Switchboard builders need to meter feeders of up to 800 A with ordinary 5 A meters. They want a low-voltage window current transformer: the feeder's bar or cable passes through it, and two terminals feed the meter. It is fitted with the power off and the conductor free at one end. It must hold itself on a flat bar, or stand on a mounting plate at any angle and carry its own weight there. Cables have their own supports.

Meter leads are 2.5 to 6 mm² with M4 ring or fork lugs. The switchboard has a test block for shorting the secondary. The fitter must be able to close off the terminals by hand and seal them against tampering.

The maker is an electrical components firm that winds, moulds, assembles and tests. It can call on suppliers of machined, pressed, cast and sheet-metal parts, resins, magnetic materials, tapes, springs and fasteners.

| Need | Target or limit |
|---|---|
| Volume | 20,000 a year |
| Rating | 800/5 A, 50 Hz, 10 VA |
| Accuracy | class 0.5, security factor 5 |
| Short-time current | 48 kA for 1 s |
| Insulation | 720 V system, 3 kV test for 1 min |
| Conductor to secondary | clearance 8 mm, creepage 12 mm at least |
| Conductors | flat bars 60 × 20 and 50 × 10 mm; cable to 50 mm |
| Width, height | 120 mm, 150 mm at most |
| Depth along the conductor | 70 mm at most; 100 mm with plate fixings |
| Mass with fixings | 750 g at most |
| Hold on a bar | 50 N pull along it |
| Terminal guarding | IP30; opened and closed with 5 to 40 N; takes a 1 mm seal wire |
| Surroundings | indoors, −5 to +50 °C |
| Outer insulating parts | self-extinguishing, V-0 |

# The design

**One ring between the bar's corner and the case wall**

The ratio fixes the turns: 800/5 = 160. At 5 A a 10 VA burden is 0.4 ohm. About 13 m of 1.4 mm copper wire adds 0.18 ohm warm, so the winding must give 5 × 0.58 = 2.9 V.

The conductor is free at one end, so the core need not open. That matters, because joints cost accuracy. At 0.64 T each 0.02 mm of air gap takes 0.64 × 0.00002 / (4π × 10⁻⁷) = 10 A peak, or 7 A rms. A split core has two gaps and loses 14 A, 1.8% of 800 A. A stacked frame with four butt joints loses twice that. Class 0.5 cannot bear either, so I take an unbroken ring wound from 0.27 mm grain-oriented strip.

The ring's section has a limit on both sides. Too little steel spoils the accuracy; too much lets a fault current through to the meter. I choose 83 mm bore, 92 mm outside and 30 mm width. With 95% steel in the build that is 4.5 × 30 × 0.95 = 128 mm², and the flux density is 2.9 / (4.44 × 50 × 160 × 0.000128) = 0.64 T. The steel saturates near 1.9 T, at about three times rated current. If I used the full 120 mm of width, the build could grow to 12 mm, but the ring would then saturate only above seven times, and security factor 5 is lost.

The wire is 1.54 mm², so it carries 3.25 A/mm². A 1.0 mm wire would double the winding's resistance to about 0.35 ohm and raise the flux to 0.83 T, which works against the accuracy.

The window is a 52.5 mm circle for the cable, crossed by a slot 64.7 × 20.5 mm for the 60 mm bar. A step 54.5 mm wide and 2 mm lower seats the 50 mm bar. A plain round hole would pass all three, but it gives a flat bar no ledge to be clamped on. The slot's corners, 33.9 mm from the axis, set the size of the ring. Outward from there come the 2.5 mm tunnel wall, clearance, tape, 3.1 mm for turns, the core in its insulation, 2 mm for turns, tape, clearance and a 2.2 mm case wall. That ends at 52.5 mm, so the case is 105 mm wide.

In the bore, 160 wires of 1.4 mm need 224 mm of a 233 mm arc, before enamel. That is too full for an even layer from a shuttle winder, so the 3.1 mm leaves room for a second layer. Outside, one layer is enough. A 24 degree gap at the top separates start from finish, below the space between the terminals. Two moulded PA6 caps with 0.7 mm walls keep the wire off the steel and give it round corners to bend over.

**A dry case with a long seam**

Filling a case with resin would insulate and silence the coil. The hollow left round it is about 180 cm³, so even a light resin at 1.1 g/cm³ adds 200 g and takes the mass past 750 g. I use a dry case instead: two shells in V-0 polycarbonate, parted across the middle of the window. At 20,000 a year both are injection moulded along the window's axis, with 1 degree of draft on the outer walls and 0.5 degree on bosses, wells and foot pockets.

The seam runs through the window, where a bar at 720 V faces the coil. A butt joint there would leave only the 2.5 mm wall as the path. So the rear shell carries a sleeve that slides 12 mm over the front shell's half of the tunnel. The path goes past the edge of a 1.1 mm skin, along the sleeve and round its end, about 14 mm in all. Round the outside a 2 mm lip is enough.

Four tapping screws, 2.5 × 12, close the case. Their heads bear on seats 18 mm down in corner wells, so a short screw does for a case 46 mm deep. I prefer screws to welding because a unit that fails its ratio test can be reopened.

Foam pads hold the coil along the axis, three in each shell. They are 3 mm thick in a 2 mm space, so they are squeezed by a third. Ribs on the tunnel centre the coil with 0.5 mm to spare.

**Gripping a live bar**

A lug stands over the window on each face, with an M4 thread running down through it. A 40 mm screw in each presses the bar on to its ledge. Set on a 60 × 20 bar, the screw's head stands 15 mm above the lug; on a 50 × 10 bar in the step it still has 3 mm left.

The screw must not become live, so its end wears a cap of glass-filled PA6. The way from the bar up the cap and in to the screw is 13 + 2 = 15 mm.

I set the tightening torque at 0.2 Nm. That gives 0.2 / (0.2 × 0.004) = 250 N a screw. The lug's root is 10.3 × 6 mm and the force acts 3.7 mm out, so the bending stress is 250 × 3.7 / 61.8 = 15 MPa. Two screws, gripping on two faces at a friction of 0.2, hold 200 N. If the plastic relaxes by half, 100 N remains. At 0.5 Nm the same sum gives 37 MPa before any concentration at the corners, too much for polycarbonate under lasting load. Even at 0.2 Nm the 1 mm radius at the root brings the peak to about 25 MPa; unless a long test on a hot bar shows that the lug bears it, the lug must be thicker.

For a plate, four loose feet push into slots near the base, two from each side, and trap the case when they are screwed down. They are also PA6-GF30.

**Terminals and their cover**

Terminals moulded into a shell would have to be soldered in the plastic. Mine are loose blocks of 8 mm square brass, soldered to the coil first. Each has a 6.5 mm neck that the two shells close on, and walls beside its square body are to take the screw's 1.2 Nm, or 1.2 / 0.008 = 150 N on each side; their strength has still to be tested. Crush ribs in the rear shell hold the blocks while the case is still open. They stand 20 mm clear of each other, with a partition between.

The cover has to go on and off by hand, which rules out a plain screw. A tab 11 mm wide, 15 mm long and 1.6 mm thick is slit free in its back wall and snaps over a barb on the partition. It bends 0.7 mm: the strain is 3 × 1.6 × 0.7 / (2 × 12.5²) = 1.1%, and the side force about 9.5 N. With a 30 degree lead-in, a 45 degree holding flank and a friction of 0.6, usual for polycarbonate on itself, that makes about 17 N on and 38 N off; rubbing on the partition adds 6 N to each. Off is then 44 N, so the holding flank must be eased to about 35 degrees, for 27 N. Ears on the cover straddle a post at each end, and 1.4 mm holes through both take the seal wire.

Leads leave by knock-outs at the back. The tongue opens 5.5 × 6.3 mm for a 2.5 mm² lead; the arch round it opens 9 × 8.4 mm for a sleeved 6 mm² lug.

**Putting it together**

The core goes between its caps, is wound, varnished and taped, and its sleeved ends are soldered into the terminals. Three pads go into the rear shell, then the coil, and the terminals are pressed into their pockets. The front shell, with its own pads, slides into the sleeve and the four screws go in. Terminal screws follow: bought M4 × 8 with captive spring washer and wire clamp. After the tests for polarity, insulation and accuracy, the warning label and the cover go on and the bar screws, caps and feet are packed loose.

**Against the brief**

| Target | Verdict |
|---|---|
| 20,000 a year | moulded, wound and turned parts suit it; the winder's time for each ring has to be worked out |
| 800/5 A, 10 VA | met: 160 turns, 0.64 T |
| Class 0.5 | to be tested |
| Security factor 5 | met by calculation: about 3 at full burden |
| 48 kA, 1 s | to be tested; the core saturates long before the secondary could follow to 300 A |
| 3 kV | to be tested |
| Clearance 8, creepage 12 mm | met: about 14 mm at the seam |
| Conductors | met: 52.5 mm circle, 64.7 × 20.5 mm slot, 54.5 mm step |
| Width, height | met: 105 of 120 mm and 133 of 150 mm |
| Depth | met: 61 of 70 mm; 82 of 100 mm over the feet |
| Mass | met: about 645 of 750 g, of which core 270 g and copper 178 g |
| 50 N on a bar | met by calculation with the bar centred: 100 N after relaxation; not shown for a bar pushed aside, nor for the lug over the years |
| Plate at any angle | met by calculation: the worst foot is lifted with about 6 N, and 6 × 22 / 8.1 = 16 MPa at its screw hole |
| IP30 | met with the ports shut; with the wide port open, missed beside a slim lug that lies to one side; to be tested with each lug |
| 5 to 40 N | missed by calculation as drawn: about 23 on, 44 off; 27 off with the eased flank; to be tested with bushes on the leads |
| Seal wire | met: 1.4 mm holes |
| −5 to +50 °C | to be tested; 4.5 W through 0.04 m² at 10 W/m²K is an 11 K rise, to which the bar's own heat adds, so the test must run at 800 A on the smallest bar |
| V-0 | V-0 grades for all the outer plastic parts; to be confirmed at the 1.1 mm laps, the 0.4 mm port webs and the 0.25 mm label |

Some weak spots stay open. The lug's thread is only 1.4 diameters long, in plastic, so the 0.2 Nm must be printed on the kit. A 60 mm bar pushed fully aside keeps only 0.4 mm on one ledge, and a 50 mm bar slips off one into the round of the window, so the slot and the step must be narrowed to about 62 and 51 mm; until then either bar has to be centred before clamping. An opened port guards the terminal only if the lug suits it and sits centrally: IP30 must stop a 2.5 mm rod, and the 9 mm port lets one past any lug under 9 − 2.5 = 6.5 mm wide that lies to one side. Before release, a soft V-0 bush on each lead must close that gap and pass IP30 with the slimmest and the widest lug, while the cover still goes on and off with 5 to 40 N. Each pole has one screw, so the secondary must be shorted at the test block before a meter lead comes off; an open secondary gives dangerous voltage peaks. That short no longer helps when the lead comes off the transformer itself, so this may be done only with the feeder dead, and a yellow label on the front, just below the terminals, warns: "Open secondary: dangerous voltage. Disconnect here only with the feeder dead." It is 36 × 14 mm and sits to one side, since the bar screw's head passes 0.2 mm from the face. The model still lacks the lead bushes, the eased flank and the narrower slot and step. Nothing here keeps water out.

design.py (build123d, millimetres) builds the pieces and their assembly, and ends with product, the parts list, where each made piece names the folder of its shop programs. Its other words: bodies: what moves as one, the first standing still; joins: how the copies of a body hold; joints: a tree, each at 0 in the pose drawn; after: joints that move first; holds_by: the pair that keeps a setting, or hand, or load; stops: copies that meet at the end of a range; followers: pushed along until they touch; order: each copy with the way it comes from, and how far; show: about six seconds of the product at work; comes_out: pulls right out; beside: lies by the product; in_place: wound, tied or threaded where it sits; limbs: a latch, tab or flap that bends as part of its piece; yearly: how many are made in a year; spec: the ratings, loads, sizes and flows of such a product; tools: tool points with their payload; harnesses: wires and cables with their ends, holds and runs, cut to length.

FILE: design.py
"""Low-voltage window current transformer, 800/5 A, class 0.5, 10 VA."""
from math import radians, tan

from build123d import *


# Case. A shell has its origin on the window's axis, in the seam; y is up and z runs out to its face.
case_w, case_h, shell_d = 105, 112, 23
axis_h = 54  # the window's axis above the base
corner_r, edge_r = 5, 1.5
wall, root_r = 2.2, 0.6
draft_angle, pin_draft = 1, 0.5
seam_gap = 0.3
skin, lip_h, lip_play, lip_taper = 1.1, 2, 0.15, 8  # lap joint behind the seam
tunnel_wall, sleeve_h, sleeve_lead_in = 2.5, 12, 3  # the tunnel's halves telescope, for 14 of creepage from bar to coil
top = case_h - axis_h

window_d = 52.5  # passes a 50 cable
slot_w, slot_h = 64.7, 20.5
step_w, step_h = 54.5, 2  # seat of a flat bar 50 x 10

field_w, field_h, field_rise, field_x, field_y = 11, 16, 0.3, 23, 31
label_w, label_h, label_t, label_x, label_y = 36, 14, 0.25, 24, 48  # warning below the terminals, beside the path of the bar screw's head
lug_w, lug_h, lug_l, lug_y = 10.3, 6, 7.5, 33.8
lug_hole_out, lug_lead_in, lug_root_r = 3.7, 0.25, 1  # tapped M4 for the bar screw
foot_w, foot_h, foot_x, foot_y = 10.2, 3.4, 41, -45.5
foot_depth, rib_t = 12, 1.2
foot_places = [(-foot_x, foot_y), (foot_x, foot_y)]
rib_lines = [(90, -4.4), (90, 0), (90, 4.4), (240, 0), (300, 0)]  # angle and offset: ribs centre the coil, the upper three back the lug
rib_play, rib_ramp = 0.5, 2.5

well_d, screw_x, screw_top, screw_bottom = 6, 47, 52.5, -36.7
boss_d, screw_seat, pilot_end = 9, 5, 6
screw_hole_d, pilot_d = 3, 2.1  # for tapping screws 2.5
screw_places = [(side * screw_x, y) for y in (screw_top, screw_bottom) for side in (-1, 1)]

plinth_w, plinth_d, plinth_h = 50.5, 16.6, 3.5
deck = top + plinth_h

# Sealing posts: x from the middle, heights above the deck
seal_x, seal_h, seal_d = 27.3, 1.7, 1.4
post_x, post_d, post_h, post_r = 29, 5, 4.4, 1.1

# Terminal cover
cover_w, cover_d, cover_h, cover_r = 49.5, 16.2, 17.5, 1
cover_wall = 1.6
ear_t, cover_play = 1.8, 0.2
cover_lift = 22  # clear of its guides

# Lead ports in the cover's back: a tongue breaks out for a 2.5 mm2 lug, the arch round it for a sleeved 6 mm2 lug
port_w, port_h, wide_port_w, wide_port_h = 5.5, 6.3, 9, 8.4
web_t, web_w, web_up, slit_w, wide_slit_w = 0.4, 2, 2, 1, 0.5

# Catch: a spring tab in the cover's back snaps over a barb on the partition between the terminals
tab_w, tab_h, eye_w, eye_h, eye_up = 11, 15, 4, 3, 2.5
barb_w, barb_out, barb_land, barb_lead, barb_preload = 2.8, 0.7, 0.4, 30, 0.2  # the tab is drawn unbent, into the barb
tab_inside = cover_d / 2 - cover_wall - eye_up * tan(radians(draft_angle))

# Stiff guides on the deck lead the cover on
partition_t, guide_x, guide_t, guide_h = 3, 22.7, 3, 14.5
guide_play, guide_bevel, guide_chamfer = 0.1, 1.5, 2.5

# Terminals for M4 ring or fork lugs
terminal_x, terminal_w, terminal_l, terminal_head = 14, 8, 13, 1.4
neck_d, terminal_play, pocket_h, pocket_t = 6.5, 0.1, 5, 2.2
pocket_lead_in, crush_r, crush = 0.5, 0.8, 0.04  # crush ribs in the rear shell grip the body, the shells' notches the neck
thread_d, thread_pitch, thread_l, tap_drill_d, tap_drill_l = 4, 0.7, 7.5, 3.3, 8.6
screw_turns, free_turns = 4, 10  # to admit a wire, and to come off the thread
solder_hole_d, solder_hole_down, terminal_chamfer = 1.6, 11.3, 0.4
neck_l, notch_r = wall + 2 * terminal_play, neck_d / 2 - crush
pocket_w = terminal_w + 2 * terminal_play
terminal_top = deck + terminal_play + terminal_head

# Coil: 0.64 T at the rated burden and 3.25 A a square millimetre
primary_amps, secondary_amps = 800, 5
turns, wire_d = primary_amps // secondary_amps, 1.4
core_id, core_od, core_w, strip_t = 83, 92, 30, 0.27
cap_wall, cap_floor, cap_play, cap_gap, cap_draft = 0.7, 1.2, 0.4, 1, 0.7
winding_in, winding_face, winding_out = 3.1, 2.3, 2  # two layers in the bore thin out to one outside, with room for the wire's bow
winding_gap, wrap_t = 24, 0.3  # degrees left bare between start and finish, under the terminals
lead_l, lead_side, lead_slot_l, lead_slot_w = 34, 13, 7, 4  # each end leaves its last turn through a gap in the tape
pad_l, pad_w, pad_t, pad_angles = 25, 10, 3, (30, 150, 270)  # drawn at its free thickness; squeezed by a third
core_r, core_build = (core_od + core_id) / 4, (core_od - core_id) / 2
cap_half = core_build / 2 + cap_play + cap_wall
winding_ir, winding_or = core_r - cap_half - winding_in, core_r + cap_half + winding_out

# Fixing kit, packed loose: two bar screws with insulating tips, and four push-in feet
bar_screw_l, bar_head_d, bar_head_h = 40, 7, 2.6  # clamps bars from 50 x 10 to 60 x 20; tightened to 0.2 Nm
tip_d, tip_l, tip_floor = 8, 13, 2.5
foot_t, foot_play, foot_sole, foot_lean, foot_hole_d, foot_hole_out = 3, 0.15, 18, 10, 4.5, 11
foot_rise = axis_h + foot_y - foot_h / 2
foot_underside = [(-foot_sole, 0), (-foot_rise * tan(radians(foot_lean)), 0), (0, foot_rise), (foot_depth - 1, foot_rise)]
kit_x, kit_y, kit_pitch = -45, 45, 12

# Bought fasteners
case_screw_d, case_screw_l, case_head_d, case_head_h = 2.5, 12, 4.8, 2.1
terminal_screw_l, terminal_head_d, terminal_head_h = 8, 8, 3.1
spring_od, spring_t, plate_w, plate_t = 7.6, 0.9, 8, 0.8
thread_point = (0.5, 3.1)  # length and end diameter of an M4 screw's chamfer

SIDES = (-1, 1)
ON_BASE = (Align.CENTER, Align.CENTER, Align.MIN)
HANGING = (Align.CENTER, Align.CENTER, Align.MAX)
lead_exits = {side: Rot(Z=-side * winding_gap / 2) * Pos(0, winding_or, lead_side) for side in SIDES}


def drafted(profile, start, end, angle=draft_angle):
    """Prisms that have the profile's sizes at z = start and narrow toward z = end; a negative angle widens them."""
    plane = Plane.XY.offset(start)
    prisms = []
    for face in profile.faces():
        with BuildPart() as prism:
            extrude(face.moved(plane.location), amount=end - start, dir=(0, 0, 1))
            draft(prism.faces().filter_by(Plane.XY, reverse=True), plane, angle if end > start else -angle)
        prisms.append(prism.part)
    return prisms


def case_outline(inset=0):
    with BuildSketch() as outline:
        with Locations((0, case_h / 2 - axis_h)):
            RectangleRounded(case_w - 2 * inset, case_h - 2 * inset, corner_r - inset)
    return outline.sketch


def window_outline(grow=0):
    with BuildSketch() as outline:
        Circle(window_d / 2)
        Rectangle(slot_w, slot_h)
        with Locations((0, -slot_h / 2)):
            Rectangle(step_w, 2 * step_h)
        if grow:
            offset(amount=grow)
    return outline.sketch


def rectangles(width, height, places):
    with BuildSketch() as outline:
        with Locations(*places):
            Rectangle(width, height)
    return outline.sketch


def screw_circles(diameter):
    with BuildSketch() as outline:
        with Locations(*screw_places):
            Circle(diameter / 2)
    return outline.sketch


def shell_room():
    """The hollow of a shell, round the window's tunnel and the housings of the foot pockets."""
    floor = shell_d - wall
    with BuildPart() as room:
        add(drafted(case_outline(wall), 0, floor))
        add(drafted(rectangles(plinth_w - 2 * wall, 2 * plinth_h, [(0, top - wall)]), 0, plinth_d / 2 - wall))
        add(drafted(window_outline(tunnel_wall), 0, floor, -pin_draft), mode=Mode.SUBTRACT)
        housings = rectangles(foot_w + 2 * rib_t, foot_h + 2 * rib_t, foot_places)
        add(drafted(housings, floor, shell_d - foot_depth - rib_t, pin_draft), mode=Mode.SUBTRACT)
        fillet(room.edges().group_by(Axis.Z)[-1], root_r)
    return room.part


def lap_zone(inset):
    """What lies behind the skin of the case and of the plinth, clear of the terminals and the window."""
    with BuildSketch() as zone:
        add(case_outline(inset))
        with Locations((0, top - inset)):
            Rectangle(plinth_w - 2 * inset, 2 * plinth_h)
        with Locations(*[(side * terminal_x, deck) for side in SIDES]):
            Rectangle(pocket_w + 2 * (inset - skin - lip_play), 2 * terminal_l, mode=Mode.SUBTRACT)
        Circle(core_r, mode=Mode.SUBTRACT)
    return zone.sketch


def front_rebates():
    """The room that the rear shell's lip and sleeve take in the front shell."""
    with BuildPart() as rebates:
        extrude(window_outline(tunnel_wall + skin), amount=sleeve_h + seam_gap, dir=(0, 0, 1))
        add(drafted(window_outline(skin), 0, shell_d, -draft_angle), mode=Mode.SUBTRACT)
        extrude(lap_zone(skin), amount=lip_h, dir=(0, 0, 1))
    return rebates.part


def post_outline():
    """Two solid posts, each with a hole for the seal wire."""
    inside = cover_w / 2 + cover_play
    with BuildSketch() as posts:
        with Locations((inside, top - 1)):
            Rectangle(post_x - inside, 1 + plinth_h + post_h, align=Align.MIN)
        fillet(posts.vertices().group_by(Axis.Y)[-1], post_r)
        with Locations((seal_x, deck + seal_h)):
            Circle(seal_d / 2, mode=Mode.SUBTRACT)
        mirror(about=Plane.YZ)
    return posts.sketch


def cover_guide(outline, play):
    """An upright that follows the draft of the cover's long walls, bevelled to lead it on."""
    with BuildPart() as guide:
        with BuildSketch(Plane.ZY) as profile:
            with Locations((0, deck - 1)):
                Trapezoid(cover_d - 2 * (cover_wall + play), guide_h + 1, 90 - draft_angle, align=(Align.CENTER, Align.MIN))
            chamfer(profile.vertices().group_by(Axis.Y)[-1], guide_chamfer)
        extrude(amount=cover_w, both=True)
        add(Part(drafted(outline, 0, cover_d / 2, pin_draft)), mode=Mode.INTERSECT)
    return guide.part


def cover_guides():
    """A guide at each end of the deck, and between the terminals a partition against which the catch draws the cover."""
    inner = guide_x - guide_t
    with BuildSketch() as ends:
        with Locations((0, deck)):
            Polygon((inner, -1), (guide_x, -1), (guide_x, guide_h - guide_chamfer), (guide_x - guide_bevel, guide_h), (inner, guide_h), align=None)
        mirror(about=Plane.YZ)
    return [cover_guide(ends.sketch, guide_play), cover_guide(rectangles(partition_t, 2 * cover_h, [(0, deck)]), guide_play / 2)]


def coil_ribs(rib_top):
    """Round-nosed ribs on the tunnel, ramped so that the coil slides over them."""
    root, tip, floor = window_d / 2 + skin, winding_ir - wrap_t - rib_play, shell_d - wall
    with BuildSketch() as outline:
        for angle, aside in rib_lines:
            with Locations(Rot(Z=angle) * Pos((((root + tip) / 2) ** 2 - aside**2) ** 0.5, aside)):
                SlotOverall(tip - root, rib_t)
    with BuildPart() as ribs:
        with Locations((0, 0, rib_top)):
            Cylinder(tip + rib_play, shell_d, align=ON_BASE)
        chamfer(ribs.edges().sort_by(Axis.Z)[0], rib_ramp)
        add(Part(drafted(outline.sketch, floor, rib_top, pin_draft)), mode=Mode.INTERSECT)
    return ribs.part


def pocket_walls(end):
    """The walls that keep the terminals from turning, under the case's top and under the deck."""
    places = [side * terminal_x + hand * (pocket_w + pocket_t) / 2 for side in SIDES for hand in SIDES]
    walls = []
    for roof, root in ((top, shell_d - wall), (deck, plinth_d / 2 - wall)):
        high, low = roof - skin, deck - wall - pocket_h
        walls += drafted(rectangles(pocket_t, high - low, [(x, (high + low) / 2) for x in places]), root + skin, end, pin_draft)
    return walls


def deck_bevels():
    """What is taken off the deck's edges to lead them into each terminal's groove."""
    with BuildPart() as bevels:
        with Locations(*[(side * terminal_x, y, seam_gap / 2) for side in SIDES for y in (deck, deck - wall)]):
            Box(pocket_w, pocket_lead_in, pocket_lead_in, rotation=(45, 0, 0))
    return bevels.part


def shell(well_floor, rib_top, walls, lug_hole_d):
    """What the two shells have in common; the rear one repeats the front's face."""
    with BuildPart() as part:
        # tray, lug, plinth and window
        add(drafted(case_outline(), 0, shell_d))
        fillet(part.edges().group_by(Axis.Z)[-1], edge_r)
        lug = drafted(rectangles(lug_w, lug_h, [(0, lug_y)]), shell_d, shell_d + lug_l)[0]
        add(lug.fillet(root_r, lug.edges().filter_by(Plane.XY, reverse=True)))
        fillet(part.faces().filter_by(Plane.XY).sort_by(Axis.Z)[-2].inner_wires()[0].edges(), lug_root_r)
        with Locations(Location((0, lug_y + lug_h / 2, shell_d + lug_hole_out), (-90, 0, 0))):
            CounterSinkHole(lug_hole_d / 2, thread_d / 2 + lug_lead_in, depth=lug_h + 1, counter_sink_angle=90)
        plinth = drafted(rectangles(plinth_w, 2 * plinth_h, [(0, top)]), 0, plinth_d / 2)[0]
        add(plinth.fillet(cover_r, plinth.edges().group_by(Axis.Z)[-1].filter_by(Axis.Y)))
        add(shell_room(), mode=Mode.SUBTRACT)
        add(drafted(window_outline(), 0, shell_d, -draft_angle), mode=Mode.SUBTRACT)
        # sealing posts and the cover's guides
        extrude(post_outline(), amount=post_d / 2, dir=(0, 0, 1))
        add(cover_guides())
        # corner bosses, foot pockets and coil ribs
        add(drafted(screw_circles(boss_d), shell_d - wall, 0, pin_draft))
        add(drafted(screw_circles(well_d), shell_d, well_floor, pin_draft), mode=Mode.SUBTRACT)
        add(drafted(rectangles(foot_w, foot_h, foot_places), shell_d, shell_d - foot_depth, pin_draft), mode=Mode.SUBTRACT)
        add(coil_ribs(rib_top))
        # terminal pockets and neck notches
        add(walls)
        with Locations(*[(side * terminal_x, deck - wall / 2) for side in SIDES]):
            Cylinder(notch_r, 2 * wall, rotation=(90, 0, 0), mode=Mode.SUBTRACT)
        add(deck_bevels(), mode=Mode.SUBTRACT)
        # raised fields
        with BuildSketch(Plane.XY.offset(shell_d)):
            with Locations(*[(side * field_x, field_y) for side in SIDES]):
                Rectangle(field_w, field_h)
        extrude(amount=field_rise)
        split(bisect_by=Plane.XY.offset(seam_gap / 2))
    return part.part


def make_front_shell(lug_hole_d=thread_d):
    walls = [one.chamfer(pocket_lead_in, None, one.edges().group_by(Axis.Z)[0].filter_by(Axis.Y)) for one in pocket_walls(lip_h + lip_play)]
    with BuildPart() as part:
        add(shell(screw_seat, sleeve_h + seam_gap, walls, lug_hole_d))
        add(front_rebates(), mode=Mode.SUBTRACT)
        extrude(screw_circles(screw_hole_d), amount=screw_seat, dir=(0, 0, 1), mode=Mode.SUBTRACT)
    return part.part


def make_rear_shell(lug_hole_d=thread_d):
    tray = shell(pilot_end, sleeve_h / 2, pocket_walls(0), lug_hole_d)
    with BuildPart() as lip:  # rim, deck, bosses and pocket walls go on into the front shell's rebate
        extrude(tray.faces().group_by(Axis.Z)[0], amount=lip_h + seam_gap / 2)
        add(drafted(lap_zone(skin + lip_play), seam_gap / 2, -lip_h, lip_taper), mode=Mode.INTERSECT)
    with BuildPart() as sleeve:  # slides over the front shell's half of the tunnel
        add(drafted(window_outline(tunnel_wall), 0, -sleeve_h, pin_draft))
        add(drafted(window_outline(tunnel_wall), 0, seam_gap / 2, -pin_draft))
        add(drafted(window_outline(skin + lip_play), seam_gap / 2, -sleeve_h, -draft_angle), mode=Mode.SUBTRACT)
        add(drafted(window_outline(skin + lip_play), sleeve_lead_in - sleeve_h, -sleeve_h, -lip_taper), mode=Mode.SUBTRACT)
    with BuildPart() as crush_ribs:
        rib_x = terminal_w / 2 - crush + crush_r
        with Locations(*[(side * terminal_x + hand * rib_x, deck - wall - pocket_h / 2, -lip_h) for side in SIDES for hand in SIDES]):
            Cylinder(crush_r, lip_h + plinth_d / 2 - skin, align=ON_BASE)
        chamfer(crush_ribs.edges().group_by(Axis.Z)[0], pocket_lead_in)
    with BuildPart() as part:
        add([tray, lip.part, sleeve.part, crush_ribs.part])
        # the barb holds at 45 degrees, so that it draws the cover down and a pull frees it
        back = barb_out + cover_play
        tip = barb_out - barb_preload
        with BuildSketch(Plane.YZ):
            with Locations((deck + eye_up + tip, tab_inside + barb_out)):
                Polygon((-back, -back), (barb_land + back / tan(radians(barb_lead)), -back), (barb_land, 0), (0, 0), align=None)
        extrude(amount=barb_w / 2, both=True)
        add(drafted(screw_circles(pilot_d), -lip_h, pilot_end, pin_draft / 2), mode=Mode.SUBTRACT)
    return part.part


def cover_room(thickness=cover_wall):
    """The hollow behind side walls of this thickness."""
    with BuildPart() as room:
        add(drafted(rectangles(cover_w - 2 * thickness, cover_d - 2 * thickness, [(0, 0)]), 0, cover_h - cover_wall))
        fillet(room.edges().filter_by_position(Axis.Z, 1, cover_h), cover_wall / 3)
    return room.part


def port_slits():
    """Two arched slits at each lead port, bridged by thin webs: one holds the tongue, three the arch round it."""
    with BuildSketch(Plane.XZ) as bridges:
        with GridLocations(2 * terminal_x, 0, 2, 1):
            Rectangle(web_w, 3 * wide_port_h)
            with Locations(*[(side * wide_port_w / 2, web_up) for side in SIDES]):
                Rectangle(2 * slit_w, web_w)
    with BuildPart() as webs:
        extrude(bridges.sketch, amount=cover_d, dir=(0, 1, 0))
        add(cover_room(cover_wall - web_t), mode=Mode.INTERSECT)
    with BuildPart() as slits:
        with BuildSketch(Plane.XZ):
            with GridLocations(2 * terminal_x, 0, 2, 1):
                for width, height, slit in ((wide_port_w, wide_port_h, wide_slit_w), (port_w, port_h, slit_w)):
                    SlotOverall(2 * height, width, rotation=90)
                    SlotOverall(2 * (height - slit), width - 2 * slit, rotation=90, mode=Mode.SUBTRACT)
        extrude(amount=cover_d, dir=(0, 1, 0))
        add(webs.part, mode=Mode.SUBTRACT)
    return slits.part


def make_terminal_cover():
    """Origin in the middle of the rim."""
    ear_y, root = post_d / 2 + cover_play, cover_w / 2 - cover_wall / 2
    with BuildPart() as part:
        add(drafted(rectangles(cover_w, cover_d, [(0, 0)]), 0, cover_h))
        fillet(part.edges().filter_by_position(Axis.Z, 1, cover_h), cover_r)
        # an ear to each side of each post
        with BuildSketch(Plane.XZ.offset(ear_y), Plane.XZ.offset(-ear_y - ear_t)):
            with Locations((root, 0)):
                Rectangle(seal_x - root, 2 * seal_h, align=Align.MIN)
            with Locations((seal_x, seal_h)):
                Circle(seal_h)
                Circle(seal_d / 2, mode=Mode.SUBTRACT)
            mirror(about=Plane.YZ)
        extrude(amount=ear_t)
        add(cover_room(), mode=Mode.SUBTRACT)
        add(port_slits(), mode=Mode.SUBTRACT)
        # slits in the back wall free the spring tab, whose eye takes the barb
        with BuildSketch(Plane.XZ):
            with GridLocations(tab_w + slit_w, 0, 2, 1):
                SlotOverall(2 * tab_h, slit_w, rotation=90)
            with Locations((0, eye_up + eye_h / 2)):
                Rectangle(eye_w, eye_h)
        extrude(amount=cover_d, dir=(0, 1, 0), mode=Mode.SUBTRACT)
    return part.part


def make_terminal():
    """Origin in the middle of the contact face."""
    with BuildPart() as part:
        Box(terminal_w, terminal_w, terminal_l, align=HANGING)
        with BuildSketch(Plane.XY.offset(-terminal_head)):
            Circle(terminal_w)
            Circle(neck_d / 2, mode=Mode.SUBTRACT)
        extrude(amount=-neck_l, mode=Mode.SUBTRACT)
        Cylinder(tap_drill_d / 2, tap_drill_l, align=HANGING, mode=Mode.SUBTRACT)
        CounterSinkHole(thread_d / 2, thread_d / 2 + terminal_chamfer, depth=thread_l, counter_sink_angle=90)
        with Locations((0, 0, -solder_hole_down)):
            Cylinder(solder_hole_d / 2, terminal_w, rotation=(0, 90, 0), mode=Mode.SUBTRACT)
    return part.part


def make_core():
    with BuildPart() as part:
        with BuildSketch():
            Circle(core_od / 2)
            Circle(core_id / 2, mode=Mode.SUBTRACT)
        extrude(amount=core_w / 2, both=True)
    return part.part


def make_core_cap():
    """A ring of U-section over one half of the core; origin in the core's middle."""
    depth = (core_w - cap_gap) / 2
    with BuildPart() as part:
        for half, height, radius, mode in ((cap_half, depth + cap_floor, cap_floor, Mode.ADD), (cap_half - cap_wall, depth, cap_floor / 4, Mode.SUBTRACT)):
            with BuildSketch(Plane.XZ) as section:
                with Locations((core_r, cap_gap / 2)):
                    Trapezoid(2 * half, height, 90 - cap_draft, align=(Align.CENTER, Align.MIN))
                fillet(section.vertices().group_by(Axis.Y)[-1], radius)
            revolve(axis=Axis.Z, mode=mode)
    return part.part


def winding_section(grow=0):
    with BuildSketch() as section:
        with Locations(((winding_ir + winding_or) / 2, 0)):
            RectangleRounded(winding_or - winding_ir + 2 * grow, core_w + 2 * (cap_floor + winding_face + grow), cap_floor + winding_out + grow)
    return section.sketch


def make_winding():
    """The room that the turns fill."""
    with BuildPart() as part:
        with BuildSketch(Plane.XZ):
            add(winding_section())
            with Locations((core_r, 0)):
                RectangleRounded(2 * cap_half, core_w + 2 * cap_floor, cap_floor, mode=Mode.SUBTRACT)
        revolve(axis=Axis.Z)
        # the gap between start and finish is drawn on the outer face only
        with BuildSketch(Plane.YZ.rotated((0, 0, -winding_gap / 2))):
            with Locations((core_r, 0)):
                Rectangle(core_w, core_w, align=(Align.MIN, Align.CENTER))
        revolve(axis=Axis.Z, revolution_arc=winding_gap, mode=Mode.SUBTRACT)
    return part.part


def make_outer_wrap():
    with BuildPart() as part:
        with BuildSketch(Plane.XZ):
            add(winding_section(wrap_t))
            add(winding_section(), mode=Mode.SUBTRACT)
        revolve(axis=Axis.Z)
        with Locations(*[place * Pos(side * lead_slot_l / 4, 0) for side, place in lead_exits.items()]):
            Box(lead_slot_l, 2 * winding_out, lead_slot_w, mode=Mode.SUBTRACT)
    return part.part


def make_coil_pad():
    with BuildPart() as part:
        Box(pad_w, pad_l, pad_t, align=ON_BASE)
    return part.part


def make_warning_label():
    with BuildPart() as part:
        Box(label_w, label_h, label_t, align=ON_BASE)
    return part.part


def make_screw_tip():
    """Pushed on a bar screw, which its tapered bore grips; origin in the mouth."""
    with BuildPart() as part:
        Cone(tip_d / 2, tip_d / 2 - tip_l * tan(radians(draft_angle)), tip_l, align=ON_BASE)
        fillet(part.edges().sort_by(Axis.Z)[-1], root_r)
        bore_l = tip_l - tip_floor
        Cone(thread_d / 2, thread_d / 2 - bore_l * tan(radians(pin_draft)), bore_l, align=ON_BASE, mode=Mode.SUBTRACT)
    return part.part


def make_foot():
    """Sole, leaning riser, and a tongue that bears on the floor of its pocket; origin on the mounting plate, in the case's face."""
    toe, heel, knee, end = foot_underside
    upper = [Vector(end) + (0, foot_t), Vector(knee) + (-foot_t, foot_t), Vector(heel) + (-foot_t, foot_t), Vector(toe) + (0, foot_t)]
    with BuildPart() as part:
        with BuildSketch(Plane.YZ) as section:
            Polygon(*foot_underside, *upper, align=None)
            fillet(section.vertices().sort_by(Axis.X)[2:4], foot_t / 2)
        extrude(amount=foot_w, both=True)
        add(drafted(rectangles(foot_w - 2 * foot_play, 3 * foot_sole, [(0, 0)]), 0, foot_rise + 2 * foot_t, pin_draft), mode=Mode.INTERSECT)
        with Locations((0, -foot_hole_out)):
            Hole(foot_hole_d / 2)
    return part.part


def pan_screw(diameter, length, head_d, head_h, point_l, point_d):
    with BuildPart() as part:
        Cylinder(head_d / 2, head_h, align=ON_BASE)
        fillet(part.edges().sort_by(Axis.Z)[-1], head_h / 2)
        with Locations((0, 0, head_h)):  # cross recess
            for turn in (0, 90):
                Box(diameter, diameter / 5, head_h / 2, rotation=(0, 0, turn), align=HANGING, mode=Mode.SUBTRACT)
        Cylinder(diameter / 2, length - point_l, align=HANGING)
        with Locations((0, 0, -length)):
            Cone(point_d / 2, diameter / 2, point_l, align=ON_BASE)
    return part.part


def make_case_screw():
    return pan_screw(case_screw_d, case_screw_l, case_head_d, case_head_h, 2, 0.5)


def make_bar_screw():
    return pan_screw(thread_d, bar_screw_l, bar_head_d, bar_head_h, *thread_point)


def make_terminal_screw():
    """With its captive spring washer and square wire clamp, drawn as one."""
    with BuildPart() as part:
        add(pan_screw(thread_d, terminal_screw_l, terminal_head_d, terminal_head_h, *thread_point))
        Cylinder(spring_od / 2, spring_t, align=HANGING)
        with BuildSketch(Plane.XY.offset(-spring_t)):
            RectangleRounded(plate_w, plate_w, plate_t)
        extrude(amount=-plate_t)
    return part.part


FRONT = Location((0, 0, axis_h), (90, 0, 0))
REAR = FRONT * Rot(Y=180)
terminals = [Pos(side * terminal_x, 0, axis_h + terminal_top) for side in SIDES]

if __name__ == "__main__":
    cap, pad, terminal = make_core_cap(), make_coil_pad(), make_terminal()
    bar_screw, screw_tip, foot = make_bar_screw(), make_screw_tip(), make_foot()
    case_screw, terminal_screw = make_case_screw(), make_terminal_screw()
    assembly = Compound(children=[
        REAR * make_rear_shell(),  # Rear shell-1
        FRONT * make_front_shell(),  # Front shell-1
        *[FRONT * Pos(x, y, screw_seat) * case_screw for x, y in screw_places],  # Case screw
        FRONT * make_core(),  # Core-1
        *[half * cap for half in (REAR, FRONT)],  # Core cap
        FRONT * make_winding(),  # Winding-1
        FRONT * make_outer_wrap(),  # Outer wrap-1
        *[half * Rot(Z=angle) * Pos(core_r, 0, shell_d - wall - pad_t) * pad for half in (REAR, FRONT) for angle in pad_angles],  # Coil pad
        *[place * terminal for place in terminals],  # Terminal
        *[place * Pos(Z=plate_t + spring_t) * terminal_screw for place in terminals],  # Terminal screw
        Pos(Z=axis_h + deck) * make_terminal_cover(),  # Terminal cover-1
        FRONT * Pos(label_x, label_y, shell_d) * make_warning_label(),  # Warning label-1
        *[Pos(kit_x + n * kit_pitch, kit_y) * foot for n in range(4)],  # Foot
        *[Pos(kit_x, kit_y + n * kit_pitch, bar_head_d / 2) * Rot(Y=-90) * bar_screw for n in (1.5, 2.25)],  # Bar screw
        *[Pos(kit_x + 4 * kit_pitch, kit_y - n * kit_pitch) * screw_tip for n in range(2)],  # Screw tip
    ])


def lead(name, side, terminal_copy):
    """One end of the winding: it leaves the last turn, loops over the tape in a sleeve and is soldered into its terminal's cross hole."""
    start = FRONT * lead_exits[side] * Pos(side * wire_d / 2, 0)
    hole = [side * (terminal_x + terminal_w / 2), 0, axis_h + terminal_top - solder_hole_down]
    return {"name": f"Lead {name}", "after": "Terminal-2",
            "ends": {"coil": {"on": "Winding-1", "by": "lead", "at": list(start.position), "out": [side, 0, 0.5]},
                     "terminal": {"on": terminal_copy, "by": "solder", "at": hole, "out": [side, 0, 0]}},
            "runs": [{"via": ["coil", lead_l, "terminal"], "cover": "sleeve"}],
            "wires": [[name, "coil.1", "terminal.1", "1.5 mm2 enamelled brown", secondary_amps]]}


def m4_screw(name, length, grams):
    return {"bought": name, "material": "zinc steel", "finish": "zinc steel", "grams": grams,
            "threads": [{"male": True, "d": thread_d, "pitch": thread_pitch, "from": [0, 0, 0], "to": [0, 0, -length]}]}


SHELLS = ("Front shell-1", "Rear shell-1")
REAR_PADS, FRONT_PADS = [f"Coil pad-{n}" for n in (1, 2, 3)], [f"Coil pad-{n}" for n in (4, 5, 6)]
KIT = [f"{piece}-{n + 1}" for piece, count in (("Foot", 4), ("Bar screw", 2), ("Screw tip", 2)) for n in range(count)]
GREY = "#8b979b plastic"
product = {
    "name": "Low-voltage window current transformer 800/5 A",
    "yearly": 20000,
    "pieces": {
        "Front shell": {"folder": "front_shell", "material": "PC V0", "finish": GREY},
        "Rear shell": {"folder": "rear_shell", "material": "PC V0", "finish": GREY},
        "Terminal cover": {"folder": "terminal_cover", "material": "PC V0", "finish": GREY},
        "Core": {"folder": "core", "material": "grain-oriented electrical steel", "finish": "steel"},
        "Core cap": {"folder": "core_cap", "material": "PA6 V0", "finish": "white plastic"},
        "Winding": {"folder": "winding", "material": "copper winding", "finish": "copper"},
        "Outer wrap": {"folder": "outer_wrap", "material": "insulation winding", "finish": "yellow plastic"},  # adhesive polyester tape
        "Coil pad": {"folder": "coil_pad", "material": "foam", "finish": "black foam"},  # self-adhesive foam tape
        "Warning label": {"folder": "warning_label", "material": "PC V0", "finish": "yellow plastic"},  # printed self-adhesive film
        "Terminal": {"folder": "terminal", "material": "brass C360", "finish": "tin"},
        "Screw tip": {"folder": "screw_tip", "material": "PA6-GF30 V0", "finish": "black plastic"},
        "Foot": {"folder": "foot", "material": "PA6-GF30 V0", "finish": "black plastic"},
        "Bar screw": m4_screw("cheese head screw ISO 7048 M4x40", bar_screw_l, 3.7),
        "Case screw": {"bought": "TAPPING 2.5x12", "finish": "blackened steel"},
        "Terminal screw": m4_screw("terminal screw M4x8 with captive spring washer and square wire clamp", terminal_screw_l, 2.2),
    },
    "bodies": {"case": ["Rear shell-1"], "cover": ["Terminal cover-1"], "screw S1": ["Terminal screw-1"], "screw S2": ["Terminal screw-2"]},
    "beside": KIT,
    "joints": [
        {"name": "cover", "type": "slide", "on": "case", "moves": "cover", "at": [0, 0, axis_h + deck], "axis": [0, 0, 1],
         "range": [0, cover_lift], "comes_out": True,
         "holds_by": ["Terminal cover-1", "Rear shell-1"]},  # its spring tab presses on the barb
        *[{"name": f"screw {name}", "type": "screw", "on": "case", "moves": f"screw {name}", "at": list(place.position), "axis": [0, 0, 1],
           "pitch": thread_pitch, "range": [0, 360 * free_turns], "after": {"cover": cover_lift}, "comes_out": True} for name, place in zip(("S1", "S2"), terminals)]],
    "stops": [{"joint": "cover", "at": 0, "between": ["Terminal cover-1", copy]} for copy in SHELLS],
    "limbs": [{"name": "tab", "of": "Terminal cover-1", "box": [[-(tab_w + slit_w) / 2, 0, -1], [(tab_w + slit_w) / 2, cover_d, tab_h - slit_w / 2]],
               "at": [0, (cover_d - cover_wall) / 2, axis_h + deck + tab_h - slit_w / 2], "axis": [1, 0, 0], "range": [0, 4]}],
    "followers": [{"joint": "tab", "between": ["tab", "Rear shell-1"], "toward": -1}],
    "show": [{"move": {"cover": cover_lift}, "seconds": 1.2},
             {"move": {"screw S1": 360 * screw_turns, "screw S2": 360 * screw_turns}, "seconds": 1.8},
             {"move": {"screw S1": 0, "screw S2": 0}, "seconds": 1.8},
             {"move": {"cover": 0}, "seconds": 1.2}],
    "joins": [["Outer wrap-1", "Winding-1", "glue"], ["Warning label-1", "Front shell-1", "glue"], ["Terminal-1", "Rear shell-1", "press"], ["Terminal-2", "Rear shell-1", "press"],
              *[[pad, "Rear shell-1", "glue"] for pad in REAR_PADS], *[[pad, "Front shell-1", "glue"] for pad in FRONT_PADS]],
    "harnesses": [lead("S1", -1, "Terminal-1"), lead("S2", 1, "Terminal-2")],
    "order": [
        {"group": "coil", "steps": [
            {"put": ["Core cap-1"]},
            {"put": ["Core-1"], "from": [0, -1, 0], "travel": 30},
            {"put": ["Core cap-2"], "from": [0, -1, 0], "travel": 30},
            {"put": ["Winding-1"], "in_place": "wound"},
            {"put": ["Outer wrap-1"], "in_place": "wound"},
            {"put": ["Terminal-1", "Terminal-2"], "from": [0, 0, 1], "travel": 15}]},  # soldered here, away from the plastic
        {"put": ["Rear shell-1"]},
        {"put": REAR_PADS, "from": [0, -1, 0], "travel": 30},
        {"put": ["@coil"], "from": [0, -1, 0], "travel": 35},  # the terminals are pressed home while they can be seen
        {"group": "front", "steps": [{"put": ["Front shell-1"]}, {"put": FRONT_PADS, "from": [0, 1, 0], "travel": 30}]},
        {"put": ["@front"], "from": [0, -1, 0], "travel": 30},
        {"put": [f"Case screw-{n}" for n in (1, 2, 3, 4)], "from": [0, -1, 0], "travel": 35},
        {"put": ["Terminal screw-1", "Terminal screw-2"], "from": [0, 0, 1], "travel": 20},
        {"put": ["Warning label-1"], "from": [0, -1, 0], "travel": 20},
        {"put": ["Terminal cover-1"], "from": [0, 0, 1], "travel": 20},
        {"put": KIT, "from": [0, 0, 1], "travel": 20}],
    "spec": {"volts": 720, "amps": primary_amps, "hz": 50, "ka": 48, "watts_lost": 4.5, "ip": 30, "cooling": "AN", "grams": 645,
             "swap": {"pull": [0, -1, 0], "grip": "Front shell-1", "live": False, "tools": True},
             "size": [case_w, 2 * (shell_d + lug_l), axis_h + deck + cover_h], "celsius": [-5, 50],
             "loads": [{"on": "Front shell-1", "newtons": 250, "way": [0, 0, 1], "at": [0, -shell_d - lug_hole_out, axis_h + lug_y]},  # a bar screw at 0.2 Nm
                       {"joint": "screw S1", "newton_metres": 1.2}],  # tightening an M4 terminal
             "mates": [["Front shell-1", "CT window 60", [0, 0, axis_h], [0, -1, 0]], ["Terminal-1", "M4"], ["Terminal-2", "M4"]]},
}
